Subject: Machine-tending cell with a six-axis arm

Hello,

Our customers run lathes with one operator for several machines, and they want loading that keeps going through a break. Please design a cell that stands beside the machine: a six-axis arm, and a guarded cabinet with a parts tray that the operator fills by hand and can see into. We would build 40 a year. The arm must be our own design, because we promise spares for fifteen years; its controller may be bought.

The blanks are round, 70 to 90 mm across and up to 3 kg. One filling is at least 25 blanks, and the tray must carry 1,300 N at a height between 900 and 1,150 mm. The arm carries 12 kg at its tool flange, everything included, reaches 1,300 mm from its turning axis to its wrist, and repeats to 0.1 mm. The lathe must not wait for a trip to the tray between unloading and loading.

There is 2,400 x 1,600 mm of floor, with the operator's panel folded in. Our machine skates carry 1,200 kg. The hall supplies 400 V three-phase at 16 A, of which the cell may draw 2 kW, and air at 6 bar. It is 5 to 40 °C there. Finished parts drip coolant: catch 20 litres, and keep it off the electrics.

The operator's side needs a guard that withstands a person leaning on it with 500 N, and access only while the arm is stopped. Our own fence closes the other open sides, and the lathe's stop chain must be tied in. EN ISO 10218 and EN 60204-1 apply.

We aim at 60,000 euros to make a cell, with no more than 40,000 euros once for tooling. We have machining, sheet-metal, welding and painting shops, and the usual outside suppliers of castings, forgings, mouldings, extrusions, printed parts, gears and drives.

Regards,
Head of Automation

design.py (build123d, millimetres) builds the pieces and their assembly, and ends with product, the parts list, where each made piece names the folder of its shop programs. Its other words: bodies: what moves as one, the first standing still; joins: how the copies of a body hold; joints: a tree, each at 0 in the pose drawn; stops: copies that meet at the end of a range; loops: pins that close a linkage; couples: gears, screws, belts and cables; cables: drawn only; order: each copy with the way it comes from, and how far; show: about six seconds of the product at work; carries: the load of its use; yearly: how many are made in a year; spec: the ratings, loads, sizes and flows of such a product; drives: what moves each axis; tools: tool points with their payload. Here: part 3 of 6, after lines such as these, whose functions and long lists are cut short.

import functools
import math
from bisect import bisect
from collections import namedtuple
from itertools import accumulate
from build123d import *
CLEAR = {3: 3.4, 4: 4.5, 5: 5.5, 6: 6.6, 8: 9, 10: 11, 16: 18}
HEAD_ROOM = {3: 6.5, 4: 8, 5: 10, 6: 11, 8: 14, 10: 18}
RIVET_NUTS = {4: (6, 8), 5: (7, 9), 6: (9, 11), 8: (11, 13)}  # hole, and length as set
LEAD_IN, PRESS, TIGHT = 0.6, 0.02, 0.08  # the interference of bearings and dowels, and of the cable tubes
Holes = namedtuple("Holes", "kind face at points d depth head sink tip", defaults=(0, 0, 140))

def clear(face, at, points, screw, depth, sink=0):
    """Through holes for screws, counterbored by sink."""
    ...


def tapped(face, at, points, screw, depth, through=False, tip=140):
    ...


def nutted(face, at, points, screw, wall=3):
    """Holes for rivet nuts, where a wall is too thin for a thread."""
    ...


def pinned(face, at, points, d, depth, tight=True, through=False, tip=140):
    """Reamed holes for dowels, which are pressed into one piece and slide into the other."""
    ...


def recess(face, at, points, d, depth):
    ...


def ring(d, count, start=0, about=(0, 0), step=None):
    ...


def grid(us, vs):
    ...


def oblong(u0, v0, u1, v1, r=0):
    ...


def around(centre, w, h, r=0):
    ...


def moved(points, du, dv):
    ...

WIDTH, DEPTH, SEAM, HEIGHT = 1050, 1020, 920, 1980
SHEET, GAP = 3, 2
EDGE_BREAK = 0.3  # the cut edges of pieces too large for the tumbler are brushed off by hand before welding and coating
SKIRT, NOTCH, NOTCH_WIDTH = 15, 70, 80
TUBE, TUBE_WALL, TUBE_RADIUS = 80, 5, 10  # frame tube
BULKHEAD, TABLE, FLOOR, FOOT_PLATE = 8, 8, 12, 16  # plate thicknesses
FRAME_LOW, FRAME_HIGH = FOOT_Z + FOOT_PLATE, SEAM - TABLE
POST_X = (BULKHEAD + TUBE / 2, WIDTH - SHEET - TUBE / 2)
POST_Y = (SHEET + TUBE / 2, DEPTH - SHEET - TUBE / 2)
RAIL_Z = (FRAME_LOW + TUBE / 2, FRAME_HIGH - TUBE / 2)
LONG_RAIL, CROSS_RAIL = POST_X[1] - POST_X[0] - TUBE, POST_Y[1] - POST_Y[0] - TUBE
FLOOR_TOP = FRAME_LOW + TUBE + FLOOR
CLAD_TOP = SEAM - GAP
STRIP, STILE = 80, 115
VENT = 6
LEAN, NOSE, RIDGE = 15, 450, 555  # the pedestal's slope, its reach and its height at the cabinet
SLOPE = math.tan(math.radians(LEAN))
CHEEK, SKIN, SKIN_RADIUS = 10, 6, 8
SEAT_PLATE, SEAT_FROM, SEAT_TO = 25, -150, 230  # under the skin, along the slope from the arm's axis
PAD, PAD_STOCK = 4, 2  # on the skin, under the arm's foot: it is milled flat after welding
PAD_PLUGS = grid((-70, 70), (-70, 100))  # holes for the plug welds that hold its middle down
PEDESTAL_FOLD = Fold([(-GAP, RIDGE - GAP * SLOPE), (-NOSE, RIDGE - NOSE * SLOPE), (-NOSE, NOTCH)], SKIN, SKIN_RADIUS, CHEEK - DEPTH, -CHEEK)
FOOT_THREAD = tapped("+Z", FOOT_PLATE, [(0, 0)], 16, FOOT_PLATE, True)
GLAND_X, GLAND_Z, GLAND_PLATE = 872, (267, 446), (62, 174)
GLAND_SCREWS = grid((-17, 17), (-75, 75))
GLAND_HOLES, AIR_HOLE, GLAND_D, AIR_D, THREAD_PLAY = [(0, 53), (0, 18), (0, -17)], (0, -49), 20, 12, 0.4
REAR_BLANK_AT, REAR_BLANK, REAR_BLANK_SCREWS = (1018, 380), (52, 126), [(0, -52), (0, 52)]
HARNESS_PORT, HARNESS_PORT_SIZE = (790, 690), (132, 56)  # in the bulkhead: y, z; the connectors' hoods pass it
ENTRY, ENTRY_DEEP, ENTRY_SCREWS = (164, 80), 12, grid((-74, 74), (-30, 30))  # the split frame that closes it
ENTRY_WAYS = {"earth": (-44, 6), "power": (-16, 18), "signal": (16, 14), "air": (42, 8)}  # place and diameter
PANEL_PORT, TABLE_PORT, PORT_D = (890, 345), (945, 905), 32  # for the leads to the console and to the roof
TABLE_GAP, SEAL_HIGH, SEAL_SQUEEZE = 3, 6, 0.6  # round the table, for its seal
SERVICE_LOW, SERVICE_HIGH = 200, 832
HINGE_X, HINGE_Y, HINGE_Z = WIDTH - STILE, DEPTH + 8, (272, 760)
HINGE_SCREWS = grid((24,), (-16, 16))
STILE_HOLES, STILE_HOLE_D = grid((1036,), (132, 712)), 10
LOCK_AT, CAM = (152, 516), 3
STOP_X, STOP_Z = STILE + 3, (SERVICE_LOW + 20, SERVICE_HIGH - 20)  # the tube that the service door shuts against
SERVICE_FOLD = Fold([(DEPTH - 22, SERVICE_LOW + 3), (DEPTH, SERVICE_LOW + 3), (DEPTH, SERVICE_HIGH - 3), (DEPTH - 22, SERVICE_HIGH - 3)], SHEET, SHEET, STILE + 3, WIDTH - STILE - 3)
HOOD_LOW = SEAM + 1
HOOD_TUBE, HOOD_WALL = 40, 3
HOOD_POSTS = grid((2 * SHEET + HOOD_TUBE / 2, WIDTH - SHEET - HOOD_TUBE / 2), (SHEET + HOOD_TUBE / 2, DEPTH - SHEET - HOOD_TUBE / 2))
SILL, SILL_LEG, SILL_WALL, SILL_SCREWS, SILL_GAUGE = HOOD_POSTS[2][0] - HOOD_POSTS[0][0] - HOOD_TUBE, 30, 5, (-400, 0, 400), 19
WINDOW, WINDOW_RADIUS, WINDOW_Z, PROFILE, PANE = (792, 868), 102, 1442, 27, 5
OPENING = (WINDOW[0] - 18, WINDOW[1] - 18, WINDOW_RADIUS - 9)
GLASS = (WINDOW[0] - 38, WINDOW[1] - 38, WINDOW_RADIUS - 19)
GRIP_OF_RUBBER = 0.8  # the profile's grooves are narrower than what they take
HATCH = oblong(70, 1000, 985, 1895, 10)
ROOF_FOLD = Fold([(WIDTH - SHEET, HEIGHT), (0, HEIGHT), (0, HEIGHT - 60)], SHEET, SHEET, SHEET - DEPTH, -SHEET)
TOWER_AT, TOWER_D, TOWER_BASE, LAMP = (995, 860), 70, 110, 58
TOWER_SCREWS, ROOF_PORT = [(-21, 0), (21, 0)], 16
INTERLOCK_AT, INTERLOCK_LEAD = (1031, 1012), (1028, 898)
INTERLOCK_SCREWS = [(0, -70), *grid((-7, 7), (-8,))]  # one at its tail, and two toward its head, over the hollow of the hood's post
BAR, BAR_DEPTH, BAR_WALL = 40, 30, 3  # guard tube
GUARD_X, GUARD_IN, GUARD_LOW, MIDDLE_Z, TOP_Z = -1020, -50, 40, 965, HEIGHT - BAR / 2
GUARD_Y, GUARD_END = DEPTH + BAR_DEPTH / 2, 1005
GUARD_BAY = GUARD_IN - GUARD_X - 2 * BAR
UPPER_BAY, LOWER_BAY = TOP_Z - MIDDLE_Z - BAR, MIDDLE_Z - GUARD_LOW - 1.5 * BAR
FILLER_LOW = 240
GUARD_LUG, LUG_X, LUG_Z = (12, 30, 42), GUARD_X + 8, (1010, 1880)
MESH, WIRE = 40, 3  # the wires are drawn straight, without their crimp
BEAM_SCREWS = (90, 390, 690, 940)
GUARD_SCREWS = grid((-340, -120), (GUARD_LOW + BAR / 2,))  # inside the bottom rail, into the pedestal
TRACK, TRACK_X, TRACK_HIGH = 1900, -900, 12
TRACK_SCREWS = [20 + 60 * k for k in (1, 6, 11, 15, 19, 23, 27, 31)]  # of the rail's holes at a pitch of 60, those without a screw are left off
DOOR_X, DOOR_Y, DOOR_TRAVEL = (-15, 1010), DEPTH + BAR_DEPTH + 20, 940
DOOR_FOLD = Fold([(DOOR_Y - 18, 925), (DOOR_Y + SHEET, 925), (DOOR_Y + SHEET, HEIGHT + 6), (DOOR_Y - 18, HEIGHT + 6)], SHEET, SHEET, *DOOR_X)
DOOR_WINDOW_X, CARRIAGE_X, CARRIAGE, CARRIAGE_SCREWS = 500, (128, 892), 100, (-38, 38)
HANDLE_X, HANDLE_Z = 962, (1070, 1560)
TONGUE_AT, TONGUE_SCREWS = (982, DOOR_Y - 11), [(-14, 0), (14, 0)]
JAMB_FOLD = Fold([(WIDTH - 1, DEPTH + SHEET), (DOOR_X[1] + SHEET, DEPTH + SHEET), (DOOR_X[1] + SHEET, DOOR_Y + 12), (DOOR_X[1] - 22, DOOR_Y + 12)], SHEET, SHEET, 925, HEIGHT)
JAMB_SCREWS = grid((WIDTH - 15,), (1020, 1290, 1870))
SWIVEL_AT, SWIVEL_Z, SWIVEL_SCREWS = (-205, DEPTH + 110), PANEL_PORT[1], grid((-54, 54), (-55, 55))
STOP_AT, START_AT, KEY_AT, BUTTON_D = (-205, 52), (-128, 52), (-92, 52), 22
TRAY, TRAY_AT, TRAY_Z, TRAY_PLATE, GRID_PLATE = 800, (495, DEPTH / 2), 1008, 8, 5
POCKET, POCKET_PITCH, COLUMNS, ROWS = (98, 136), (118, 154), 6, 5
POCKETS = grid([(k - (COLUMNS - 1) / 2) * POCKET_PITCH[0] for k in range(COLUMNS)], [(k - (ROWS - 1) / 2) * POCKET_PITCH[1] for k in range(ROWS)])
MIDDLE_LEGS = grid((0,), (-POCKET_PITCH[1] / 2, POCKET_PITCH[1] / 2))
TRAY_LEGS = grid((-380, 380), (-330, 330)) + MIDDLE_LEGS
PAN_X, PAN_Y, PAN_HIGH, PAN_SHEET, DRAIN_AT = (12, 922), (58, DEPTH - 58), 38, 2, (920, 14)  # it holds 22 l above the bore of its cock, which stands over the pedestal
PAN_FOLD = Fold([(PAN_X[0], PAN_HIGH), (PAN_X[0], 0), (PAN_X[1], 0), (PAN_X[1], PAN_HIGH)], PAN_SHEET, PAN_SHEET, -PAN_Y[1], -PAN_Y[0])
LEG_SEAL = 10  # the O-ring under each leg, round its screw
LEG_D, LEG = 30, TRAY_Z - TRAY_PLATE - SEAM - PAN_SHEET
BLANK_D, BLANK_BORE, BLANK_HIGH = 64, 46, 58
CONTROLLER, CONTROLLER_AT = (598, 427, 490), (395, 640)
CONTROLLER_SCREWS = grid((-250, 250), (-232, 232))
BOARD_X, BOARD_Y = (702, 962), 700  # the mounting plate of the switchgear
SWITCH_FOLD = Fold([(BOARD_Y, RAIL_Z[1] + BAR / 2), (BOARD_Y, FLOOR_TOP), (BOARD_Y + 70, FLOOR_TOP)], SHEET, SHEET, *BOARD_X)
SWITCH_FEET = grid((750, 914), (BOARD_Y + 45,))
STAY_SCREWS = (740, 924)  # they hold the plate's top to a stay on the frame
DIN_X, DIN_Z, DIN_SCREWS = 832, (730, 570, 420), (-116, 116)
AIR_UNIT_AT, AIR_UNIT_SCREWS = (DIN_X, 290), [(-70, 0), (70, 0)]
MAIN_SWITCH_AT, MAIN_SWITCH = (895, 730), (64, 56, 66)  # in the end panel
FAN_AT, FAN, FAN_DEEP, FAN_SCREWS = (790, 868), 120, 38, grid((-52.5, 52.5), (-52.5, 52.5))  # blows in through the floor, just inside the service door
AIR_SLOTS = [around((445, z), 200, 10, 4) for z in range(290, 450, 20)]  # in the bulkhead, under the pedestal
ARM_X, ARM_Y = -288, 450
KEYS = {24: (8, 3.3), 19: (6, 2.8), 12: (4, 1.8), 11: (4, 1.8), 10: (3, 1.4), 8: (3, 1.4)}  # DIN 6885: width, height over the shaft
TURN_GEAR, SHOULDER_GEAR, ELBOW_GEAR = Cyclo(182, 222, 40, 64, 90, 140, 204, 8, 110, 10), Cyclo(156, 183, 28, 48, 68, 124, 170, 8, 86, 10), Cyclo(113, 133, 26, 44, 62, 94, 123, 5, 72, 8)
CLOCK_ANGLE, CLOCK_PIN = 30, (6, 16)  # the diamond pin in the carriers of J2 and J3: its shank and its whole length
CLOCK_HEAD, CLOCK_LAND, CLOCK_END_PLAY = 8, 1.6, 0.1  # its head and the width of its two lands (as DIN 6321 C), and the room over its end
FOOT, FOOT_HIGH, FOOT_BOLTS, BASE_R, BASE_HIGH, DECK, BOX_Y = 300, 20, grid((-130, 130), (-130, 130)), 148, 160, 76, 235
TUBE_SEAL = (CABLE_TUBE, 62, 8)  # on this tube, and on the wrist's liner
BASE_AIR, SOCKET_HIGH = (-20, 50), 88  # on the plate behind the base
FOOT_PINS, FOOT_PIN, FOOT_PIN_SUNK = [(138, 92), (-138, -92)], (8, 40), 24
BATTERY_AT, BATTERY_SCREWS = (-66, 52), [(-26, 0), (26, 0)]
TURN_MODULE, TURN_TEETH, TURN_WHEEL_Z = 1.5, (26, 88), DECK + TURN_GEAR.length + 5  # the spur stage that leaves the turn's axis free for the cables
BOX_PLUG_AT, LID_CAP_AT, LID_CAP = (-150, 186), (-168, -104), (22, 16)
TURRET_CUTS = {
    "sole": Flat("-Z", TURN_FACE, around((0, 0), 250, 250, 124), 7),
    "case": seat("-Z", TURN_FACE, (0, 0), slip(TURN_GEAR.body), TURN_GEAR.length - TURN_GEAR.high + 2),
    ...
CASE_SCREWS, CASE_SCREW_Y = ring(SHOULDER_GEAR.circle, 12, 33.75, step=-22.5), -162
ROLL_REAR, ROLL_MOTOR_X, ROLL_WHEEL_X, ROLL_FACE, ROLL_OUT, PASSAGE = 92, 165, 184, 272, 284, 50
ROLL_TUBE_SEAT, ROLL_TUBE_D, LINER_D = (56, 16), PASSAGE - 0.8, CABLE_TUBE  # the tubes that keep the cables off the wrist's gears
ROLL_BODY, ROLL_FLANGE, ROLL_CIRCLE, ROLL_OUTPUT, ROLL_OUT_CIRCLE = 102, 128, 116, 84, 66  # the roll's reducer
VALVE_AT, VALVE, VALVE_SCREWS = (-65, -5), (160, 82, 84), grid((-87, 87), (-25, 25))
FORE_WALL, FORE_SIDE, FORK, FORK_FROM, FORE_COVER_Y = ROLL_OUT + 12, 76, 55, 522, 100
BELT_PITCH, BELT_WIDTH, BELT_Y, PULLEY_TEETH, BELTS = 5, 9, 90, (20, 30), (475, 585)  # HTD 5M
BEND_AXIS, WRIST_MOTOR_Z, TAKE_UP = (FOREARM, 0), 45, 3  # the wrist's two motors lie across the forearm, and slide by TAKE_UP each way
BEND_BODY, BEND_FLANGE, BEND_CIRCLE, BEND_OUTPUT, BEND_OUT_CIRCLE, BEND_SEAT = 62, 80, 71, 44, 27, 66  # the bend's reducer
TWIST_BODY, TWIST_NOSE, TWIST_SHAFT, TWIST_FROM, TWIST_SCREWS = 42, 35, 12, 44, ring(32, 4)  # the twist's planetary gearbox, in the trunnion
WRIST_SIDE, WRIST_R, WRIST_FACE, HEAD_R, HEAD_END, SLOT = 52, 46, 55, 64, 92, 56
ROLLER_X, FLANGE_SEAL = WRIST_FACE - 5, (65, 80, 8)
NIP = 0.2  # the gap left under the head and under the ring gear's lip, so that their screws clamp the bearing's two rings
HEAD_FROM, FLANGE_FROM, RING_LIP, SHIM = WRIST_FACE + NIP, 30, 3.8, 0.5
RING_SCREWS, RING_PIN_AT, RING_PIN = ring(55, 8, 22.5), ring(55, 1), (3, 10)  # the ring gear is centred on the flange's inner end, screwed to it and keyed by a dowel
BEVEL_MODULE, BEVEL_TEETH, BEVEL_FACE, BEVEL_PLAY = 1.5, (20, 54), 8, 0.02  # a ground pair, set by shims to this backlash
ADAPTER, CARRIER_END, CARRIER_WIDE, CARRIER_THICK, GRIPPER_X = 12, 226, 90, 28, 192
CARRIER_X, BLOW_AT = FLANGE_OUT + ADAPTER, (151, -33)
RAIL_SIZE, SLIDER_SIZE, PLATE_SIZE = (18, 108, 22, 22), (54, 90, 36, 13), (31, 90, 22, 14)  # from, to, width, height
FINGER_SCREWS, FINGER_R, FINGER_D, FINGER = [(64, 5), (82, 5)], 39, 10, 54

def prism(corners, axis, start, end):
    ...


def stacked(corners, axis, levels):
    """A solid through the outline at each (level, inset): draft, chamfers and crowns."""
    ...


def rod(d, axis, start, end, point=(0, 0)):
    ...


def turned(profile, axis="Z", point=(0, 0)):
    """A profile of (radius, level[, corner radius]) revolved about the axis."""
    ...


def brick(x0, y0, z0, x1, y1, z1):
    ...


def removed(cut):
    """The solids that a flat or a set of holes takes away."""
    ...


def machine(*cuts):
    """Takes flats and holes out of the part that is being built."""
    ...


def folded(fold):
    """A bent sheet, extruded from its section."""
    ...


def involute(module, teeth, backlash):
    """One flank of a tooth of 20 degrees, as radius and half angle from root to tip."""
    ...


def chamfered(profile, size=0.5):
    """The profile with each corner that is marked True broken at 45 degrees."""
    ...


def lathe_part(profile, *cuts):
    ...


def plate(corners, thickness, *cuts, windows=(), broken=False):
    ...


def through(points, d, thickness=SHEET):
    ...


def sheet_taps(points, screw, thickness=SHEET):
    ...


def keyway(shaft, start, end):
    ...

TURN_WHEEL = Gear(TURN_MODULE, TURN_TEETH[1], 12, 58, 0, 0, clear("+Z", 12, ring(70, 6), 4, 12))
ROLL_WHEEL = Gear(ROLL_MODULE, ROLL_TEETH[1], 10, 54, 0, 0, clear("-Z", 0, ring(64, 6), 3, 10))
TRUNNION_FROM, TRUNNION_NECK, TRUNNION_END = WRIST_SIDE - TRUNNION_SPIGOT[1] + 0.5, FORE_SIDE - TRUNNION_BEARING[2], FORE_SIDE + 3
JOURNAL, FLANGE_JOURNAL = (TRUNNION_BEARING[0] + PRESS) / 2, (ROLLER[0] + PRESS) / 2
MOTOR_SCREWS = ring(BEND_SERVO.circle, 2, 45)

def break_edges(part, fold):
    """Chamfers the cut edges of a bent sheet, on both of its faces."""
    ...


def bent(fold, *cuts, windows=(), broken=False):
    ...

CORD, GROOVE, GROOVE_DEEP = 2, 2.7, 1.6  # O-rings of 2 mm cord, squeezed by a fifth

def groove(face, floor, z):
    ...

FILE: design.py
FINGER_PROFILE, FINGER_HOLE = chamfered([(0, 0), (FINGER_D / 2, 0), (FINGER_D / 2, FINGER, True), (0, FINGER)], 1), tapped("-Z", 0, [(0, 0)], 5, 10)


def make_finger():
    return lathe_part(FINGER_PROFILE, FINGER_HOLE)


# ---------------------------------------------------------------- frame, pedestal and cladding

Bar = namedtuple("Bar", "width depth wall radius length holes")  # lies along z from 0


def vent(width, length):
    return Holes("through", "+X", width / 2, [(0, length / 2)], VENT, TUBE_WALL + 1)


def bar(b, broken=False):
    with BuildPart() as part:
        with BuildSketch():
            RectangleRounded(b.width, b.depth, b.radius)
            RectangleRounded(b.width - 2 * b.wall, b.depth - 2 * b.wall, b.radius - b.wall, mode=Mode.SUBTRACT)
        extrude(amount=b.length)
        if broken:
            chamfer(part.faces().filter_by(Plane.XY).edges(), EDGE_BREAK)
        machine(*b.holes)
    return part.part


def frame_bar(length, *holes):
    return Bar(TUBE, TUBE, TUBE_WALL, TUBE_RADIUS, length, [vent(TUBE, length), *holes])


def guard_bar(length, *holes):
    return Bar(BAR, BAR_DEPTH, BAR_WALL, 5, length, list(holes) or [vent(BAR, 60)])


def beam(start):
    """A beam of the guard, which runs on along the hood and carries a track of the loading door."""
    return guard_bar(GUARD_END - start, nutted("+Y", BAR_DEPTH / 2, [(0, TRACK_X + x - start) for x in TRACK_SCREWS], 4, BAR_WALL),
                     nutted("-Y", -BAR_DEPTH / 2, [(0, x - start) for x in BEAM_SCREWS], 6, BAR_WALL))


TABLE_SCREWS = grid((230, 820), POST_Y)
# the posts' vent holes lie behind the rivet nuts of the rear blank and of the door's jamb
POST = Bar(TUBE, TUBE, TUBE_WALL, TUBE_RADIUS, FRAME_HIGH - FRAME_LOW, [clear("-Y", -TUBE / 2, [(POST_X[1] - x, z - FRAME_LOW) for x, z in moved(REAR_BLANK_SCREWS, *REAR_BLANK_AT)], 10, TUBE_WALL + 1)])
LONG, CROSS = frame_bar(LONG_RAIL), frame_bar(CROSS_RAIL)
TOP_RAIL = frame_bar(LONG_RAIL, nutted("-X", -TUBE / 2, [(0, x - POST_X[0] - TUBE / 2) for x, _ in TABLE_SCREWS[::2]], 8, TUBE_WALL))
HOOD_POST = Bar(HOOD_TUBE, HOOD_TUBE, HOOD_WALL, 6, HEIGHT - SHEET - SEAM, [clear("-Y", -HOOD_TUBE / 2, [(HOOD_POSTS[3][0] - x, z - SEAM) for x, z in JAMB_SCREWS], 10, HOOD_WALL + 1)])
TOP_BEAM, MIDDLE_BEAM = beam(GUARD_X), beam(GUARD_X + BAR)
GUARD_RAIL = guard_bar(GUARD_BAY + BAR, *(clear(face, side * BAR_DEPTH / 2, [(0, x - GUARD_X - BAR) for x, _ in GUARD_SCREWS], screw, BAR_WALL) for face, side, screw in (("-Y", -1, 6), ("+Y", 1, 10))))
GUARD_POST, UPPER_STILE, LOWER_STILE = guard_bar(TOP_Z - BAR / 2 - GUARD_LOW), guard_bar(UPPER_BAY), guard_bar(LOWER_BAY)
STAY = guard_bar(POST_X[1] - TUBE / 2 - BOARD_X[0], nutted("+Y", BAR_DEPTH / 2, [(0, x - BOARD_X[0]) for x in STAY_SCREWS], 6, BAR_WALL))


def make_plate_stay():
    return bar(STAY)


def make_guard_lug():
    return plate(oblong(0, 0, *GUARD_LUG[1:], 2), GUARD_LUG[0])


def make_post():
    return bar(POST)


def make_long_rail():
    return bar(LONG)


def make_top_rail():
    return bar(TOP_RAIL)


def make_cross_rail():
    return bar(CROSS)


def make_hood_post():
    return bar(HOOD_POST)


def make_top_beam():
    return bar(TOP_BEAM, broken=True)


def make_middle_beam():
    return bar(MIDDLE_BEAM, broken=True)


def make_guard_post():
    return bar(GUARD_POST, broken=True)


def make_guard_rail():
    return bar(GUARD_RAIL)


def make_upper_stile():
    return bar(UPPER_STILE)


def make_lower_stile():
    return bar(LOWER_STILE)


SILL_HOLES = clear("+Y", SILL_WALL, [(SILL_GAUGE, SILL / 2 + x) for x in SILL_SCREWS], 6, SILL_WALL)


def make_hood_sill():
    with BuildPart() as part:
        with BuildSketch():
            Polygon((0, 0), (SILL_LEG, 0), (SILL_LEG, SILL_WALL), (SILL_WALL, SILL_WALL), (SILL_WALL, SILL_LEG), (0, SILL_LEG), align=None)
        extrude(amount=SILL)
        machine(SILL_HOLES)
    return part.part


def make_foot_plate():
    return plate(around((0, 0), TUBE, TUBE, 10), FOOT_PLATE, FOOT_THREAD)


FLOOR_TAPS = [sheet_taps(moved(CONTROLLER_SCREWS, *CONTROLLER_AT), 8, FLOOR), sheet_taps(SWITCH_FEET, 6, FLOOR), sheet_taps(moved(FAN_SCREWS, *FAN_AT), 4, FLOOR)]


def make_floor_plate():
    (x0, x1), (y0, y1), notch, edge = POST_X, POST_Y, TUBE / 2 + 12, TUBE / 2 - 16
    corners = [(x0 + notch, y0 - edge), (x1 - notch, y0 - edge), (x1 - notch, y0 + notch), (x1 + edge, y0 + notch), (x1 + edge, y1 - notch), (x1 - notch, y1 - notch),
               (x1 - notch, y1 + edge), (x0 + notch, y1 + edge), (x0 + notch, y1 - notch), (x0 - edge, y1 - notch), (x0 - edge, y0 + notch), (x0 + notch, y0 + notch)]
    return plate([(x, y, 6) for x, y in corners], FLOOR, through([FAN_AT], FAN - 4, FLOOR), *FLOOR_TAPS, broken=True)


SILL_MIDDLE = (HOOD_POSTS[0][0] + HOOD_POSTS[2][0]) / 2
SILL_POINTS = grid([SILL_MIDDLE + x for x in SILL_SCREWS], (SHEET + SILL_GAUGE, DEPTH - SHEET - SILL_GAUGE))
LEG_POINTS = moved(TRAY_LEGS, *TRAY_AT)
TABLE_TAPS = [sheet_taps(SILL_POINTS, 6, TABLE)]


def table_outline(gap):
    """It stands off the bulkhead and the cladding by gap."""
    return oblong(BULKHEAD + gap, SHEET + gap, WIDTH - SHEET - gap, DEPTH - SHEET - gap, 1 + (gap > 0))


def make_table():
    return plate(table_outline(TABLE_GAP), TABLE, through(TABLE_SCREWS + LEG_POINTS, CLEAR[8], TABLE), through([TABLE_PORT], PORT_D, TABLE), *TABLE_TAPS, broken=True)


ENTRY_TAPS = sheet_taps(moved(ENTRY_SCREWS, *HARNESS_PORT), 5, BULKHEAD)


def make_bulkhead():
    return plate(oblong(SHEET, SKIRT, DEPTH - SHEET, SEAM), BULKHEAD, ENTRY_TAPS, through([PANEL_PORT], PORT_D, BULKHEAD), windows=[around(HARNESS_PORT, *HARNESS_PORT_SIZE, 4), *AIR_SLOTS], broken=True)


def make_end_panel():
    near, far = SHEET + NOTCH_WIDTH, DEPTH - SHEET - NOTCH_WIDTH
    return plate([(SHEET, NOTCH), (near, NOTCH), (near, SKIRT), (far, SKIRT), (far, NOTCH), (DEPTH - SHEET, NOTCH), (DEPTH - SHEET, CLAD_TOP), (SHEET, CLAD_TOP)], SHEET,
                 through([MAIN_SWITCH_AT], BUTTON_D + THREAD_PLAY), broken=True)


def make_front_strip():
    return plate(oblong(GAP, SKIRT, STRIP - GAP / 2, CLAD_TOP), SHEET, broken=True)


FRONT_NUTS = nutted("+Z", SHEET, [p for z in GLAND_Z for p in moved(GLAND_SCREWS, GLAND_X, z)], 5)


def make_front_panel():
    return plate(oblong(STRIP + GAP / 2, SKIRT, WIDTH - STILE - GAP, CLAD_TOP), SHEET, FRONT_NUTS, windows=[around((GLAND_X, z + 3), 42, 130, 4) for z in GLAND_Z], broken=True)


CORNER = [(WIDTH - STILE, SKIRT), (WIDTH - NOTCH_WIDTH, SKIRT), (WIDTH - NOTCH_WIDTH, NOTCH), (WIDTH, NOTCH), (WIDTH, CLAD_TOP), (WIDTH - STILE, CLAD_TOP)]
HINGE_NUTS = nutted("-Z", 0, [p for z in HINGE_Z for p in moved(HINGE_SCREWS, HINGE_X, z)] + moved(REAR_BLANK_SCREWS, *REAR_BLANK_AT), 5)


def make_front_corner():
    return plate(CORNER, SHEET, broken=True)


def make_hinge_stile():
    return plate(CORNER, SHEET, HINGE_NUTS, through(STILE_HOLES, STILE_HOLE_D), broken=True)


def make_lock_stile():
    return plate(oblong(GAP, SKIRT, STILE, CLAD_TOP), SHEET, broken=True)


def make_rear_skirt():
    return plate(oblong(STILE + GAP, SKIRT, WIDTH - STILE - GAP, SERVICE_LOW), SHEET, broken=True)


def make_rear_lintel():
    return plate(oblong(STILE + GAP, SERVICE_HIGH, WIDTH - STILE - GAP, CLAD_TOP), SHEET, broken=True)


DOOR_STOP = guard_bar(STOP_Z[1] - STOP_Z[0])._replace(holes=[])


def make_door_stop():
    return bar(DOOR_STOP)


CHEEK_OUTLINE = [(0, SKIRT), (0, RIDGE), (-NOSE, RIDGE - NOSE * SLOPE, SKIN + SKIN_RADIUS), (-NOSE, NOTCH), (70 - NOSE, NOTCH), (70 - NOSE, SKIRT)]
CHEEK_TAPS = [sheet_taps(moved(SWIVEL_SCREWS, SWIVEL_AT[0], SWIVEL_Z), 8, CHEEK), sheet_taps(GUARD_SCREWS, 6, CHEEK)]


def make_front_cheek():
    return plate(CHEEK_OUTLINE, CHEEK, broken=True)


def make_rear_cheek():
    return plate(CHEEK_OUTLINE, CHEEK, through([(SWIVEL_AT[0], SWIVEL_Z)], 36, CHEEK), *CHEEK_TAPS, broken=True)


BASE_PLACE = Pos(ARM_X, ARM_Y, RIDGE + ARM_X * SLOPE + PAD / math.cos(math.radians(LEAN))) * Rot(0, -LEAN, 0)
SKIN_PLACE = BASE_PLACE * Pos(0, 0, -PAD)
UPEND = Rot(90, 0, 0)  # sets a piece that is drawn in x and y upright: its y becomes z


def make_pedestal_skin():
    with BuildPart() as part:
        add(folded(PEDESTAL_FOLD))
        break_edges(part, PEDESTAL_FOLD)
        with Locations(UPEND.inverse() * SKIN_PLACE):
            machine(clear("+Z", 0, FOOT_BOLTS, 16, SKIN), clear("+Z", 0, FOOT_PINS, FOOT_PIN[0], SKIN))
    return part.part


SEAT_TAPS = [sheet_taps(FOOT_BOLTS, 16, SEAT_PLATE), pinned("+Z", SEAT_PLATE, FOOT_PINS, FOOT_PIN[0], SEAT_PLATE, through=True)]

PAD_PINS = pinned("+Z", PAD, FOOT_PINS, FOOT_PIN[0], PAD, through=True)


def make_arm_seat():
    return plate(oblong(SEAT_FROM, CHEEK - ARM_Y, SEAT_TO, DEPTH - CHEEK - ARM_Y, 3), SEAT_PLATE, *SEAT_TAPS)


def make_arm_pad():
    return plate(oblong(-FOOT / 2, -FOOT / 2, FOOT / 2, BOX_Y, 16), PAD, through(FOOT_BOLTS, CLEAR[16], PAD), through(PAD_PLUGS, 8, PAD), PAD_PINS)


def make_pedestal_rib():
    drop = (SKIN + SEAT_PLATE) / math.cos(math.radians(LEAN))
    under = lambda x: (x, RIDGE + x * SLOPE - drop)
    return plate([(0, 120), (0, 500), under(-40), under(30 - NOSE), (SKIN - NOSE, 380), (SKIN - NOSE, 280)], CHEEK)


def make_blank_gland_plate():
    return plate(around((0, 0), *GLAND_PLATE, 5), SHEET, through(GLAND_SCREWS, CLEAR[5]))


def make_gland_plate():
    return plate(around((0, 0), *GLAND_PLATE, 5), SHEET, through(GLAND_SCREWS, CLEAR[5]), through(GLAND_HOLES, GLAND_D + THREAD_PLAY), through([AIR_HOLE], AIR_D + THREAD_PLAY))


def make_rear_blank():
    return plate(around((0, 0), *REAR_BLANK, 4), SHEET, through(REAR_BLANK_SCREWS, CLEAR[5]))


ALONG_X = Plane((0, 0, 0), x_dir=(0, 1, 0), z_dir=(1, 0, 0)).location  # for a section drawn in y and z
SERVICE_NUTS = nutted("+X", DEPTH, [(z + dz, HINGE_X - dx) for z in HINGE_Z for dx, dz in HINGE_SCREWS], 5)


def make_service_door():
    return bent(SERVICE_FOLD, SERVICE_NUTS, Holes("through", "+X", DEPTH, [LOCK_AT[::-1]], GLAND_D + THREAD_PLAY, SHEET), broken=True)


SWITCH_NUTS = nutted("+X", BOARD_Y + SHEET, [(z, DIN_X + dx) for z in DIN_Z for dx in DIN_SCREWS] + [p[::-1] for p in moved(AIR_UNIT_SCREWS, *AIR_UNIT_AT)], 5)
SWITCH_HOLES = clear("+Y", FLOOR_TOP + SHEET, [p[::-1] for p in SWITCH_FEET], 6, SHEET)
STAY_HOLES = clear("+X", BOARD_Y + SHEET, grid((RAIL_Z[1],), STAY_SCREWS), 6, SHEET)


def make_mounting_plate():
    return bent(SWITCH_FOLD, SWITCH_NUTS, SWITCH_HOLES, STAY_HOLES, broken=True)


# ---------------------------------------------------------------- hood, door, guard and tray


def opening(centre):
    return around((centre, WINDOW_Z), *OPENING)


def make_hood_front():
    return plate(oblong(0, HOOD_LOW, WIDTH, HEIGHT), SHEET, windows=[opening(WIDTH / 2)], broken=True)


def make_hood_end():
    return plate(oblong(SHEET, HOOD_LOW, DEPTH - SHEET, HEIGHT), SHEET, windows=[opening(DEPTH / 2)], broken=True)


JAMB_NUTS = nutted("-Z", 0, JAMB_SCREWS, 5)


def make_hood_back():
    return plate(oblong(0, HOOD_LOW, WIDTH, HEIGHT), SHEET, through(grid(BEAM_SCREWS, (MIDDLE_Z, TOP_Z)), CLEAR[6]), JAMB_NUTS, windows=[HATCH], broken=True)


ROOF_NUTS = nutted("+Y", HEIGHT, [(x, -y) for x, y in moved(TOWER_SCREWS, *TOWER_AT) + moved(INTERLOCK_SCREWS, *INTERLOCK_AT)], 5)


def make_roof():
    return bent(ROOF_FOLD, ROOF_NUTS, Holes("through", "+Y", HEIGHT, [(x, -y) for x, y in (TOWER_AT, INTERLOCK_LEAD)], ROOF_PORT, SHEET), broken=True)


def make_pane():
    return plate(around((0, 0), *GLASS), PANE)


DOOR_HOLES = clear("+X", DOOR_Y + SHEET, grid((MIDDLE_Z, TOP_Z), [x + dx for x in CARRIAGE_X for dx in CARRIAGE_SCREWS]), 5, SHEET)
HANDLE_NUTS = nutted("+X", DOOR_Y + SHEET, grid(HANDLE_Z, (HANDLE_X,)), 6)
TONGUE_NUTS = nutted("+Y", DOOR_FOLD.corners[-1][1], [p[::-1] for p in moved(TONGUE_SCREWS, *TONGUE_AT)], 4)


def make_loading_door():
    return bent(DOOR_FOLD, DOOR_HOLES, HANDLE_NUTS, TONGUE_NUTS, windows=[prism([(z, x, r) for x, z, r in opening(DOOR_WINDOW_X)], "X", DOOR_Y, DOOR_Y + SHEET)], broken=True)


JAMB_HOLES = clear("+Y", DEPTH + SHEET, JAMB_SCREWS, 5, SHEET)


def make_door_jamb():
    return bent(JAMB_FOLD, JAMB_HOLES, broken=True)


def make_upper_filler():
    return plate(oblong(GUARD_IN, MIDDLE_Z + BAR / 2, 0, TOP_Z - BAR / 2), SHEET, broken=True)


def make_lower_filler():
    return plate(oblong(GUARD_IN, FILLER_LOW, 0, MIDDLE_Z - BAR / 2), SHEET, broken=True)


DRAIN_HOLE = Holes("through", "-X", PAN_X[0], [(DRAIN_AT[1], -DRAIN_AT[0])], AIR_D + 0.5, PAN_SHEET)


def make_drip_pan():
    return bent(PAN_FOLD, clear("+Y", PAN_SHEET, [(x, -y) for x, y in LEG_POINTS], 8, PAN_SHEET), DRAIN_HOLE, broken=True)


def make_pan_end():
    left, right = PAN_X[0] + PAN_SHEET, PAN_X[1] - PAN_SHEET
    return plate([(left, PAN_SHEET, PAN_FOLD.radius), (right, PAN_SHEET, PAN_FOLD.radius), (right, PAN_HIGH), (left, PAN_HIGH)], PAN_SHEET)


LEG_PROFILE = chamfered([(0, GROOVE_DEEP), (LEG_SEAL / 2 + CORD, GROOVE_DEEP), (LEG_SEAL / 2 + CORD, 0, True), (LEG_D / 2, 0, True), (LEG_D / 2, LEG, True), (0, LEG)])
LEG_HOLES = [tapped("-Z", 0, [(0, 0)], 8, 16), tapped("+Z", LEG, [(0, 0)], 8, 16)]


def make_tray_leg():
    return lathe_part(LEG_PROFILE, *LEG_HOLES)


GRID_SCREWS = grid((-360, 360), (-250, 0, 250))
GRID_THREAD, GRID_SHOULDER, GRID_SLOT = 7, (7, 6), (10, 7.5)  # the screws' thread, their shoulder, which is longer than the grid is thick, and its slot
TRAY_TAPS = [sheet_taps(GRID_SCREWS, 5, TRAY_PLATE)]


def make_tray_plate():
    return plate(around((0, 0), TRAY, TRAY, 8), TRAY_PLATE, through(TRAY_LEGS, CLEAR[8], TRAY_PLATE), *TRAY_TAPS, broken=True)


def make_tray_grid():
    """Its slots point at its middle, which stays in place as the plastic grows and shrinks on the aluminium."""
    with BuildPart() as part:
        add(plate(around((0, 0), TRAY - 58, TRAY - 20, 8), GRID_PLATE, through(MIDDLE_LEGS, 16, GRID_PLATE), windows=[around(p, *POCKET, 6) for p in POCKETS]))
        with BuildSketch():
            for x, y in GRID_SCREWS:
                with Locations((x, y)):
                    SlotOverall(*GRID_SLOT, rotation=math.degrees(math.atan2(y, x)))
        extrude(amount=GRID_PLATE, mode=Mode.SUBTRACT)
    return part.part

# ---------------------------------------------------------------- bought: fasteners, bearings, seals


def hexagon(flats):
    return ring(flats / math.cos(math.pi / 6), 6)


def joined(solids, less=()):
    """A bought piece from the solids that make its outside."""
    with BuildPart() as part:
        add(list(solids))
        if less:
            add(list(less), mode=Mode.SUBTRACT)
    return part.part


def shank(d, length):
    return [(0, -length), (d / 2 - min(0.6, 0.12 * d), -length), (d / 2, min(0.6, 0.12 * d) - length), (d / 2, 0)]


@functools.cache
def cap_screw(d, length):
    head, key = {3: (5.5, 2.5), 4: (7, 3), 5: (8.5, 4), 6: (10, 5), 8: (13, 6), 10: (16, 8)}[d]
    return joined([turned([*shank(d, length), (head / 2, 0), (head / 2, 0.9 * d), (0.45 * head, d), (0, d)])], [prism(hexagon(key), "Z", 0.45 * d, d)])


@functools.cache
def button_screw(d, length):
    head, high, key = {3: (5.7, 1.65, 2), 4: (7.6, 2.2, 2.5), 5: (9.5, 2.75, 3), 6: (10.5, 3.3, 4), 8: (14, 4.4, 5)}[d]
    return joined([turned([*shank(d, length), (head / 2, 0), (head / 2, 0.15 * high), (0.45 * head, 0.45 * high), (0.24 * head, high), (0, high)])], [prism(hexagon(key), "Z", 0.35 * high, high)])


def shoulder_screw():
    """DIN 923 M5; its shoulder seats on z = 0."""
    (d, long), head, high = GRID_SHOULDER, 11, 2.7
    top = long + high
    return joined([turned([*shank(5, GRID_THREAD), (d / 2, 0), (d / 2, long), (head / 2, long), (head / 2, top, 0.5), (0, top)])], [brick(-head, -0.6, top - 1.3, head, 0.6, top)])


@functools.cache
def set_screw(d, length):
    return joined([turned([*shank(d, length), (0, 0)])], [prism(hexagon(d / 2), "Z", -0.4 * length, 0)])


def hex_bolt(d, length):
    return joined([turned([*shank(d, length), (0, 0)]), prism(hexagon(24), "Z", 0, 10)])


def hex_nut(d):
    flats, high = {6: (10, 5.2), 16: (24, 14.8)}[d]
    return joined([prism(hexagon(flats), "Z", 0, high)], [rod(d, "Z", 0, high)])


def sleeve(bore, outside, start, end):
    return joined([turned(oblong(bore / 2, start, outside / 2, end))])


@functools.cache
def rivet_nut(d):
    """Its flush head and the bulge behind the wall are left off"""
    hole, length = RIVET_NUTS[d]
    return sleeve(d, hole, -length, 0)


def dowel(d, length):
    return joined([turned(chamfered([(0, 0), (d / 2, 0, True), (d / 2, length, True), (0, length)], d / 10))])


def diamond_pin(d, length, head, land):
    """A round shank under z = 0, a shoulder, and a head that bears only on its lands, toward y: it clocks a piece, and leaves the centring to the pilot."""
    half = length / 2
    outline = [(0, -half), (d / 2, -half, True), (d / 2, 0), (head / 2, 0), (head / 2, half, True), (0, half)]
    reliefs = [prism([(side * 0.4 * head, 0), (side * land / 2, -head / 2), (side * head, -head / 2), (side * head, head / 2), (side * land / 2, head / 2)], "Z", 0, half) for side in (-1, 1)]
    return joined([turned(chamfered(outline, d / 10))], reliefs)


@functools.cache
def o_ring(bore, cord=CORD):
    return joined([Solid.make_torus((bore + cord) / 2, cord / 2)])


@functools.cache
def bearing(bore, outside, width):
    """The inner and the outer ring."""
    split = bore + (outside - bore) * 0.32
    return sleeve(bore, split, 0, width), sleeve(split + 0.1, outside, 0, width)


def shaft_seal(bore, outside, width):
    return joined([turned([(bore / 2, 0), (outside / 2, 0), (outside / 2, width), (bore / 2 + 2, width), (bore / 2 + 2, 2), (bore / 2, 1)])])


def grommet(hole, wall):
    r, lip, bore = hole / 2, hole / 2 + 3, hole / 2 - 2.5
    return joined([turned([(bore, -3), (lip, -3), (lip, 0), (r, 0), (r, wall), (lip, wall), (lip, wall + 3), (bore, wall + 3)])])


def bung(hole, wall, ways, squeeze=0.3):
    """A ribbed grommet that is pushed in from one side, up to its rim on z = 0. Its ways: a place and a diameter for each cable."""
    r = hole / 2 + squeeze
    return joined([turned([(0, -wall - 1), (hole / 2 - 0.7, -wall - 1), (r, -wall), (r, 0), (r + 2, 0), (r + 2, 2), (0, 2)])], [rod(d, "Z", -wall - 1, 2, p) for p, d in ways])


def entry_frame():
    """Its two halves and their slit inserts are drawn as one"""
    return joined([prism(around((0, 0), *ENTRY, 6), "Z", 0, ENTRY_DEEP)], [*removed(through(ENTRY_SCREWS, CLEAR[5], ENTRY_DEEP)), *(rod(d, "Z", 0, ENTRY_DEEP, (y, 0)) for y, d in ENTRY_WAYS.values())])


def table_seal():
    return joined([prism(table_outline(-SEAL_SQUEEZE), "Z", 0, SEAL_HIGH)], [prism(table_outline(TABLE_GAP), "Z", 0, SEAL_HIGH)])


def lid_cap():
    return joined([stacked(around((0, 0), *LID_CAP, 3), "Z", [(0, 0), (5, 0.5), (6, 1.5)]), prism(around((0, 0), LID_CAP[0] - 3.6, LID_CAP[1] - 3.6, 2.2), "Z", -SHEET - 1, 0)])


def slider_knob():
    """Its tip bears on the rail, and takes up the slider's play."""
    reach = (SLIDER_SIZE[2] - RAIL_SIZE[2]) / 2
    return joined([turned([(0, -reach), (1.5, -reach), (2, 0.5 - reach), (2, 1), (4, 1), (4, 3), (9, 3, 1), (9, 11, 3), (0, 11)])])


def buffer():
    """A steel pin in a rubber sleeve; the lower arm meets its side 7 degrees behind the end of its range."""
    return joined([turned([*shank(10, 18), (16, 0), (16, 28, 4), (0, 28)])], [prism(hexagon(8), "Z", 20, 28)])


def grease_plug():
    return joined([turned([*shank(10, 10), (8, 0), (8, 4, 1), (0, 4)])], [prism(hexagon(5), "Z", -1, 4)])


# ---------------------------------------------------------------- bought: motors, reducers, belts and bevel gears


def pulley_key():
    """It lies in the belt's plane, with x = 0 on the shaft's surface."""
    return brick(-1.8, -1.5, BELT_Y - 7, 1.2, 1.5, BELT_Y + 5)


WRIST_PLUGS = (-76, -108)  # for power and brake, and for the encoder, from the flange's face


def servo_holes(m):
    return tapped("+Z", 0, MOTOR_SCREWS, m.screw, 7) if m.side == 40 else clear("-Z", -m.flange, ring(m.circle, 4, 45), m.screw, m.flange)


@functools.cache
def servo(m):
    """Stator, with brake, encoder and round plugs on +x (on the smallest, flat ones on -y), and rotor. The flange's face is z = 0."""
    half, cap = m.side / 2, 0.78 * m.length
    corner = m.side - (m.circle / 2 - HEAD_ROOM[m.screw] / 2 - 0.5) * math.sqrt(2) if m.side > 40 else 4
    barrel = [p for a, b in ((1, 1), (-1, 1), (-1, -1), (1, -1)) for p in [(a * half, b * (half - corner), 2), (a * (half - corner), b * half, 2)][::a * b]]
    parts = [prism(around((0, 0), m.side, m.side, m.side / 12), "Z", -m.flange, 0), rod(m.spigot, "Z", 0, 2.5), prism(barrel, "Z", -cap, -m.flange),
             turned([(0, -m.length), (0.7 * half, -m.length, 0.2 * half), (0.86 * half, -cap), (0, -cap)])]
    if m.side > 40:
        parts += [rod(m.plug, "X", 0, half + 18, (0, 12 - 0.72 * m.length)), rod(16, "X", 0, half + 12, (0, -0.88 * m.length))]
    else:
        parts += [brick(-8, -half - m.plug, z - 8, 8, 0, z + 8) for z in WRIST_PLUGS]
    rotor = [(0, -cap + 8), (0.5 * half, -cap + 8), (0.5 * half, -16), (m.shaft / 2, -16), (m.shaft / 2, m.reach), (0, m.reach)]
    room = turned([(0, -cap + 7.9), (0.5 * half + 0.05, -cap + 7.9), (0.5 * half + 0.05, -15.9), (m.shaft / 2 + 0.05, -15.9), (m.shaft / 2 + 0.05, 3), (0, 3)])
    stator = joined(parts, [room, *removed(servo_holes(m))])
    if m.side > 40:
        return stator, joined([turned(rotor), keyway(m.shaft, 12, m.reach - 1).moved(Pos(-0.2, 0, 0))])
    return stator, joined([turned(rotor)], [brick(-m.shaft, -m.shaft, 8, 0.5 - m.shaft / 2, m.shaft, m.reach), pulley_key().moved(Pos(m.shaft / 2, 0, -FORE_SIDE))])


def cyclo_holes(c):
    """The carrier's tapped holes, and the holes in the case's flange."""
    case = {TURN_GEAR: clear("-Z", c.low, TURRET_CUTS["case screws"].points, c.screw, c.high - c.low),
            SHOULDER_GEAR: tapped("+Z", c.high, CASE_SCREWS, c.screw, c.high - c.low, True),
            ELBOW_GEAR: clear("-Z", c.low, ring(c.circle, 12, 15), c.screw, c.high - c.low)}[c]
    return tapped("-Z", 0, ring(c.inner_circle, 9, 0 if c is TURN_GEAR else 10), c.inner_screw, 2 * c.inner_screw), case


def cycloidal(c, bore, step):
    """Case and carrier of a cycloidal reducer, with its main bearings and lip seal inside."""
    r, seal, web = c.carrier / 2, c.high + 8, c.length - 6
    case = [(r + 0.05, 8), (c.body / 2 - 4, 8), (c.body / 2 - 4, c.low), (c.flange / 2, c.low), (c.flange / 2, c.high), (c.body / 2, c.high), (c.body / 2, c.length - 1), (c.body / 2 - 1, c.length),
            (step / 2, c.length), (step / 2, web), (r + 0.05, web), (r + 0.05, c.high + 0.05), (r + 4.05, c.high + 0.05), (r + 4.05, c.low - 0.05), (r + 0.05, c.low - 0.05)]
    carrier = [(bore / 2, 0), (r, 0), (r, c.low), (r + 4, c.low), (r + 4, c.high), (r, c.high), (r, web - 6), (step / 2, web - 6), (step / 2, c.low), (bore / 2, c.low)]
    inner, outer = cyclo_holes(c)
    pin = [] if c is TURN_GEAR else removed(recess("-Z", 0, ring(c.inner_circle, 1, CLOCK_ANGLE), CLOCK_HEAD + PRESS, CLOCK_PIN[1] / 2 + CLOCK_END_PLAY))
    return joined([turned(case)], [groove(c.body, c.body - 2 * GROOVE_DEEP, seal), *removed(outer)]), joined([turned(carrier)], removed(inner) + pin)


TURN_INPUT_HOLES = tapped("+Z", TURN_WHEEL_Z - DECK, TURN_WHEEL.holes.points, 4, 10)


def collar(c, r):
    """The gear on a reducer's input, between carrier and case."""
    return [(r, c.length - 11.95), (r + 6, c.length - 11.95), (r + 6, c.length - 6.05), (r, c.length - 6.05)]


def turn_input():
    top = TURN_WHEEL_Z - DECK
    return joined([turned([(26, TURN_GEAR.low + 0.05), (40, TURN_GEAR.low + 0.05), *collar(TURN_GEAR, 40), (40, top), (TURN_WHEEL.bore / 2 - 0.01, top), (TURN_WHEEL.bore / 2 - 0.01, top + 6), (26, top + 6)])], removed(TURN_INPUT_HOLES))


def input_gear(c, m, reach):
    """The reducer's input gear, a sleeve for the motor's keyed shaft, whose flange lies reach behind the carrier."""
    start, r = 8 - reach, m.shaft / 2 + 6
    return joined([turned([(0, start), (r, start), (r, -24), (9, -20), (9, c.low + 0.05), (12, c.low + 0.05), *collar(c, 12), (12, c.length - 1), (0, c.length - 1)])],
                  [rod(m.shaft, "Z", start, m.reach - reach), keyway(m.shaft, start, m.reach - reach)])


ROLL_CASE_HOLES = clear("+Z", ROLL_FACE + 9, ring(ROLL_CIRCLE, 12, 15), 4, 9, 4.5)
ROLL_OUT_HOLES, ROLL_IN_HOLES = tapped("+Z", ROLL_OUT, ring(ROLL_OUT_CIRCLE, 8, 22.5), 5, 13), tapped("-Z", ROLL_WHEEL_X + ROLL_WHEEL.width, ROLL_WHEEL.holes.points, 3, 8)


def roll_reducer():
    """Case, output and input of the hollow strain-wave gear, with its crossed-roller bearing inside."""
    bore, out, hub = PASSAGE / 2, ROLL_OUTPUT / 2, ROLL_WHEEL_X + ROLL_WHEEL.width
    case = [(36.05, 224), (ROLL_BODY / 2, 224), (ROLL_BODY / 2, ROLL_FACE), (ROLL_FLANGE / 2, ROLL_FACE), (ROLL_FLANGE / 2, ROLL_FACE + 9), (out + 0.05, ROLL_FACE + 9), (out + 0.05, 270.05),
            (out + 4.05, 270.05), (out + 4.05, 255.95), (38.05, 255.95), (38.05, 239.95), (36.05, 239.95)]
    output = [(bore, 256), (out + 4, 256), (out + 4, 270), (out, 270), (out, ROLL_OUT), (bore, ROLL_OUT)]
    wave = [(bore, hub - 6), (ROLL_WHEEL.bore / 2 - 0.01, hub - 6), (ROLL_WHEEL.bore / 2 - 0.01, hub), (36, hub), (36, 240), (38, 240), (38, 255.9), (bore, 255.9)]
    return (joined([turned(case)], [groove(ROLL_BODY, ROLL_BODY - 2 * GROOVE_DEEP, ROLL_FACE - 8), *removed(ROLL_CASE_HOLES)]),
            joined([turned(output)], removed(ROLL_OUT_HOLES)), joined([turned(wave)], removed(ROLL_IN_HOLES)))


BEND_CASE_HOLES = clear("+Z", BEND_SEAT + 6, ring(BEND_CIRCLE, 8, 22.5), 3, 6)
BEND_OUT_HOLES = tapped("-Z", WRIST_SIDE - 2, ring(BEND_OUT_CIRCLE, 8, 22.5), 4, 8)
SHAFT, SHAFT_END = 10, BELT_Y + 7


def pulley_seat():
    """The flat for the set screw, and the slot for the key."""
    return [brick(-SHAFT, -SHAFT, BELT_Y - 6, 0.5 - SHAFT / 2, SHAFT, SHAFT_END), pulley_key().moved(Pos(SHAFT / 2, 0, 0))]


def bend_reducer():
    out, face = BEND_OUTPUT / 2, WRIST_SIDE - 2
    case = [(out + 0.05, FORK - 1), (BEND_BODY / 2, FORK - 1), (BEND_BODY / 2, BEND_SEAT), (BEND_FLANGE / 2, BEND_SEAT), (BEND_FLANGE / 2, BEND_SEAT + 6), (28, BEND_SEAT + 6), (28, TRUNNION_END - 0.1),
            (SHAFT / 2 + 0.05, TRUNNION_END - 0.1), (SHAFT / 2 + 0.05, 72.05), (20.05, 72.05), (20.05, 64.05), (out + 3.05, 64.05), (out + 3.05, 57.95), (out + 0.05, 57.95)]
    output = [(0, face), (out, face), (out, 58), (out + 3, 58), (out + 3, 64), (0, 64)]
    wave = [(0, 64.1), (20, 64.1), (20, 72), (SHAFT / 2, 72), (SHAFT / 2, SHAFT_END), (0, SHAFT_END)]
    return joined([turned(case)], removed(BEND_CASE_HOLES)), joined([turned(output)], removed(BEND_OUT_HOLES)), joined([turned(wave)], pulley_seat())


TWIST_CASE_HOLES = tapped("+Z", FORE_SIDE, TWIST_SCREWS, 3, 7)
PINION_BACK = TWIST_FROM - SHIM
PINION_TOE = PINION_BACK - 10
TWIST_OUT_HOLE = tapped("-Z", PINION_TOE + 0.5, [(0, 0)], 5, 10)


def pinion_key():
    width, height = KEYS[TWIST_SHAFT]
    return brick(TWIST_SHAFT / 2 - 2.5, -width / 2, PINION_TOE + 1, TWIST_SHAFT / 2 + height - 0.3, width / 2, PINION_BACK - 1)


def twist_reducer():
    """Case, output and input of the planetary gearbox, with its bearings and lip seals inside."""
    nose = TWIST_FROM + 0.5
    case = [(9.05, nose), (TWIST_NOSE / 2, nose), (TWIST_NOSE / 2, TRUNNION_FROM + 1), (TWIST_BODY / 2, TRUNNION_FROM + 1), (TWIST_BODY / 2, FORE_SIDE - 0.5), (TWIST_BODY / 2 - 0.5, FORE_SIDE), (6.55, FORE_SIDE),
            (6.55, 70.05), (9.05, 70.05), (9.05, 64.05), (13.05, 64.05), (13.05, 55.95), (9.05, 55.95)]
    output = [(0, TWIST_OUT_HOLE.at), (TWIST_SHAFT / 2, TWIST_OUT_HOLE.at), (TWIST_SHAFT / 2, TWIST_FROM), (9, TWIST_FROM), (9, 56), (13, 56), (13, 64), (0, 64)]
    sun = [(0, 64.1), (9, 64.1), (9, 70), (6.5, 70), (6.5, TRUNNION_END), (SHAFT / 2, TRUNNION_END), (SHAFT / 2, SHAFT_END), (0, SHAFT_END)]
    return joined([turned(case)], removed(TWIST_CASE_HOLES)), joined([turned(output)], [pinion_key(), *removed(TWIST_OUT_HOLE)]), joined([turned(sun)], pulley_seat())


def pulley_radius(teeth):
    return teeth * BELT_PITCH / math.pi / 2 - 0.57


def pulley_thread(teeth, bore):
    return tapped("-X", -pulley_radius(teeth), [(0, BELT_Y)], 3, pulley_radius(teeth) - bore / 2 + 1, True)


@functools.cache
def pulley(teeth, bore, hub, flanged):
    """It stands on the y of the belt's plane, as its own z. The motor's pulley guides the belt, which slides onto the wrist's from the side."""
    r, low, high = pulley_radius(teeth), BELT_Y - BELT_WIDTH / 2 - 1, BELT_Y + BELT_WIDTH / 2 + 1
    wheel = rod(2 * r, "Z", low, high).cut(*(rod(3, "Z", low, high, p) for p in ring(2 * r - 1.2, teeth)))
    flanges = [rod(2 * r + 4, "Z", z, z + 1) for z in (low - 1, high) if flanged]
    return joined([wheel, *flanges, rod(bore + 3, "Z", hub, low)], [rod(bore, "Z", 70, 100), keyway(bore, 70, 100), *removed(pulley_thread(teeth, bore))])


def belt(motor):
    """From the motor's pulley to the wrist's, in the forearm's x and z."""
    def hull(grown):
        (a, b), (ra, rb) = (Vector(motor), Vector(BEND_AXIS)), (pulley_radius(t) + grown for t in PULLEY_TEETH)
        way = (b - a).normalized()
        sides = [way.rotate(Axis.Z, s * (90 + math.degrees(math.asin((rb - ra) / (b - a).length)))) for s in (1, -1)]
        edges = [Edge.make_three_point_arc(a + sides[0] * ra, a - way * ra, a + sides[1] * ra), Edge.make_line(a + sides[1] * ra, b + sides[1] * rb),
                 Edge.make_three_point_arc(b + sides[1] * rb, b + way * rb, b + sides[0] * rb), Edge.make_line(b + sides[0] * rb, a + sides[0] * ra)]
        return Solid.extrude(Face(Wire(edges)), (0, 0, BELT_WIDTH))
    return joined([hull(1.7)], [hull(0)])


def bevel_gear(teeth, mate, back, less=()):
    """A straight bevel gear with its apex at the origin; back is the rest of its profile."""
    cone, far = math.atan2(teeth, mate), BEVEL_MODULE * math.hypot(teeth, mate) / 2
    pitch, normal, near = Vector(math.sin(cone), 0, math.cos(cone)) * far, Vector(math.cos(cone), 0, -math.sin(cone)), 1 - BEVEL_FACE / far
    virtual = teeth / math.cos(cone)
    flank = [(r * math.cos(a) - BEVEL_MODULE * virtual / 2, r * math.sin(a)) for r, a in involute(BEVEL_MODULE, virtual, BEVEL_PLAY / 2)]
    flank = [(flank[0][0] - 0.5, flank[0][1]), *flank[1:]]
    big = [pitch + normal * h + Vector(0, s * w, 0) for s in (1, -1) for h, w in flank[::s]]
    tooth = Solid.make_loft([Wire.make_polygon([p * k for p in big]) for k in (near + 0.004, 0.996)], ruled=True)
    root = pitch - normal * (1.25 * BEVEL_MODULE)
    hub = turned([(back[-1][0], root.Z * near), (root.X * near, root.Z * near), (root.X, root.Z), (root.X, back[0][1]), *back])
    return joined([hub, *(tooth.rotate(Axis.Z, 360 * k / teeth) for k in range(teeth))], less)


LIP_X, RING_SEAL_X, SLOT_PLAY = FLANGE_FROM - NIP - RING_LIP, 22.5, 0.6
RING_HOLES = clear("-Z", LIP_X, RING_SCREWS, 3, RING_LIP)


def bevel_ring():
    """Its hub bears on the bearing's inner ring; its mouth takes the seal that runs on the liner's wear sleeve. The dowel lies in a radial slot, so that only the bore centres it."""
    bore, hub, mouth = FLANGE_JOURNAL + 0.01, ROLLER_X - SHIM, TUBE_SEAL[1] / 2
    back = [(36, 24), (34, 26), (34, hub), (bore, hub), (bore, LIP_X + RING_LIP), (LINER_D / 2 + 0.6, LIP_X + RING_LIP), (LINER_D / 2 + 0.6, LIP_X), (mouth - 0.5, LIP_X), (mouth - 0.5, RING_SEAL_X), (mouth, RING_SEAL_X)]
    slot = prism(around(RING_PIN_AT[0], RING_PIN[0] + SLOT_PLAY, RING_PIN[0] + PRESS, RING_PIN[0] / 2), "Z", LIP_X, LIP_X + RING_LIP)
    return bevel_gear(*BEVEL_TEETH[::-1], back, [*removed(RING_HOLES), slot])


def bevel_pinion():
    return bevel_gear(*BEVEL_TEETH, [(9, PINION_BACK - 1), (9, PINION_BACK), (TWIST_SHAFT / 2, PINION_BACK)], [keyway(TWIST_SHAFT, 0, PINION_BACK), rod(18, "Z", 0, PINION_TOE)])


# ---------------------------------------------------------------- bought: connectors, valves and fittings


def socket(s):
    """A heavy connector: bulkhead housing with the cable's hood latched on."""
    wide, (long, across) = s.flange[1], s.window
    return joined([prism(around((0, 0), *s.flange, 4), "Z", 0, 4), prism(around((0, 0), s.hood - 2, wide - 2, 5), "Z", 4, 30), stacked(around((0, 0), s.hood, wide, 6), "Z", [(30, 0), (62, 1), (72, 7)]),
                   rod(28, "Z", 72, SOCKET_HIGH), prism(around((0, 0), long - 8, across - 1), "Z", -14, 0)], removed(through(s.screws, CLEAR[4], 4)))


def battery_pack():
    return joined([prism(around((0, 0), 62, 30, 3), "Z", 0, 2), prism(around((0, 0), 40, 30, 7), "Z", 2, 19)], removed(through(BATTERY_SCREWS, CLEAR[4], 2)))


NECK = 11  # the threaded length of what is fitted through a sheet


def panel_fitting(d, flats, nose, length, bore):
    return joined([prism(hexagon(flats), "Z", 0, 6), turned([(0, 6), (nose / 2, 6), (nose / 2, length, nose / 5), (0, length)]), rod(d, "Z", -NECK, 0)], [rod(bore, "Z", -NECK, length)])


@functools.cache
def lock_nut(d):
    """It lies behind the sheet."""
    return joined([prism(hexagon(d + 4), "Z", -SHEET - 5, -SHEET)], [rod(d, "Z", -NECK, 0)])


def drain_cock():
    """Its sealing washer, which lies on the pan, is drawn as part of it"""
    return joined([rod(AIR_D, "Z", -NECK, 0), rod(17, "Z", PAN_SHEET - SHEET, 0), prism(hexagon(17), "Z", 0, 24), rod(9, "Z", 24, 42), rod(7, "Y", 0, 14, (0, 13)), brick(-12, 13, 10, 12, 18, 16)], [rod(6, "Z", -NECK, 42)])


def blind_plug():
    return joined([turned([(0, -NECK), (GLAND_D / 2, -NECK), (GLAND_D / 2, 0), (15, 0), (15, 4, 2), (0, 5)])], [brick(-9, -0.8, 3, 9, 0.8, 6)])


VALVE_SOCKETS, VALVE_OUTLETS = grid(range(-48, 60, 16), (24, 48)) + grid((-68, 68), (18, 54)), grid(range(-50, 60, 20), (6, 24))


def valve_block():
    length, width, high = VALVE
    outlets = [rod(9, "Z", high - 1, high + 5, p) for p in VALVE_OUTLETS]
    return joined([prism([(-width / 2, 0), (width / 2, 0), (width / 2, high, 3), (14 - width / 2, high, 3), (-width / 2, high - 14, 3)], "X", -length / 2, length / 2),
                   brick(-94, -33, 0, 94, 33, 6), *outlets], removed(through(VALVE_SCREWS, CLEAR[5], 6)))


def push_in_fitting():
    return joined([rod(5, "Z", -4, 0), prism(hexagon(8), "Z", 0, 5), rod(7.6, "Z", 5, 15), rod(7, "Y", -10, 0, (0, 10))], [rod(2.4, "Z", -4, 12), rod(2.2, "Y", -10, 0, (0, 10))])


def jaw_sensor():
    """Its nose lies a millimetre beside the first jaw, whose end runs across it."""
    return joined([brick(-10, -4, 0, 6, 4, 6), prism([(-4, 5), (-6.1, 6), (-8.6, 13), (-2, 13), (0, 5)], "X", -9, -4)], removed(through([(0, 0)], CLEAR[3], 6)))


HOSE_PATH = [(BLOW_AT[0], -62, 0), (162, -63, -2), (172, -63, -7), (182, -63, -15), (190, -63, -24), (197, -63, -35), (202, -63, -47), (205, -63, -59), (207, -63, -72), (208, -63, -85), (208, -63, -98), (207, -63, -111)]


NOZZLE_TIP = (*HOSE_PATH[-1][:2], HOSE_PATH[-1][2] - 30)


def hose_bore():
    stations = [Vector(p) for p in ((BLOW_AT[0], 8 - CARRIER_WIDE / 2, 0), *HOSE_PATH, NOZZLE_TIP)]
    return [Solid.make_cylinder(1.5 + 0.2 * (k % 2), (b - a).length + 2, Plane(a - (b - a).normalized(), z_dir=b - a)) for k, (a, b) in enumerate(zip(stations, stations[1:]))]


def blow_hose():
    stud = [rod(8, "Y", -CARRIER_WIDE / 2, 8 - CARRIER_WIDE / 2, (BLOW_AT[0], 0)), prism(moved(hexagon(14), BLOW_AT[0], 0), "Y", -58, -CARRIER_WIDE / 2)]
    return joined([*stud, *(Solid.make_sphere(8, Plane(p, z_dir=(0, 1, 0))) for p in HOSE_PATH)], hose_bore())


def blow_nozzle():
    x, y, z = HOSE_PATH[-1]
    return joined([turned([(0, z - 3), (7, z - 3), (6, z - 12), (2.5, z - 30), (0, z - 30)], "Z", (x, y))], [Solid.make_sphere(8, Plane(HOSE_PATH[-1], z_dir=(0, 1, 0))), hose_bore()[-1]])


# ---------------------------------------------------------------- bought: the cell's fittings and switchgear


def workpiece():
    return joined([turned(chamfered([(BLANK_BORE / 2, 0, True), (BLANK_D / 2, 0, True), (BLANK_D / 2, BLANK_HIGH, True), (BLANK_BORE / 2, BLANK_HIGH, True)], 1.5))])

def levelling_foot():
    return joined([turned([(0, 0), (38, 0), (38, 4, 2), (12, 14), (8, 14), (8, 125), (0, 125)])])


def window_profile():
    """An H of rubber, which takes the wall in its outer groove and the pane in its inner one."""
    with BuildPart() as part:
        with BuildSketch():
            RectangleRounded(*WINDOW, WINDOW_RADIUS)
            RectangleRounded(WINDOW[0] - 2 * PROFILE, WINDOW[1] - 2 * PROFILE, WINDOW_RADIUS - PROFILE, mode=Mode.SUBTRACT)
        extrude(amount=9, both=True)
        fillet(part.edges().group_by(Axis.Z)[0] + part.edges().group_by(Axis.Z)[-1], 5)
        with BuildSketch():
            Rectangle(WINDOW[0] + 10, WINDOW[1] + 10)
            RectangleRounded(*OPENING, mode=Mode.SUBTRACT)
        extrude(amount=GRIP_OF_RUBBER * SHEET / 2, both=True, mode=Mode.SUBTRACT)
        add(prism(around((0, 0), *GLASS), "Z", -GRIP_OF_RUBBER * PANE / 2, GRIP_OF_RUBBER * PANE / 2), mode=Mode.SUBTRACT)
    return part.part


def wire_mesh(high, gap=None):
    """Wires in x and z; gap: x from, to, z from, to of an opening."""
    places = lambda size: [size / 2 + MESH * (k - (size // MESH - 1) / 2) for k in range(int(size // MESH))]
    wires = []
    for axis, y, length, across, (a0, a1, b0, b1) in (("Z", -0.4 * WIRE, high, GUARD_BAY, gap or (0,) * 4), ("X", 0.4 * WIRE, GUARD_BAY, high, gap[2:] + gap[:2] if gap else (0,) * 4)):
        for at in places(across):
            runs = [(0, b0), (b1, length)] if a0 < at < a1 else [(0, length)]
            wires += [prism(ring(WIRE, 6, 0, (at, y)) if axis == "Z" else ring(WIRE, 6, 30, (y, at)), axis, *run) for run in runs]
    return joined(wires)


TRACK_HOLES = clear("+Z", TRACK_HIGH, [(x, 0) for x in TRACK_SCREWS], 4, TRACK_HIGH, 5)
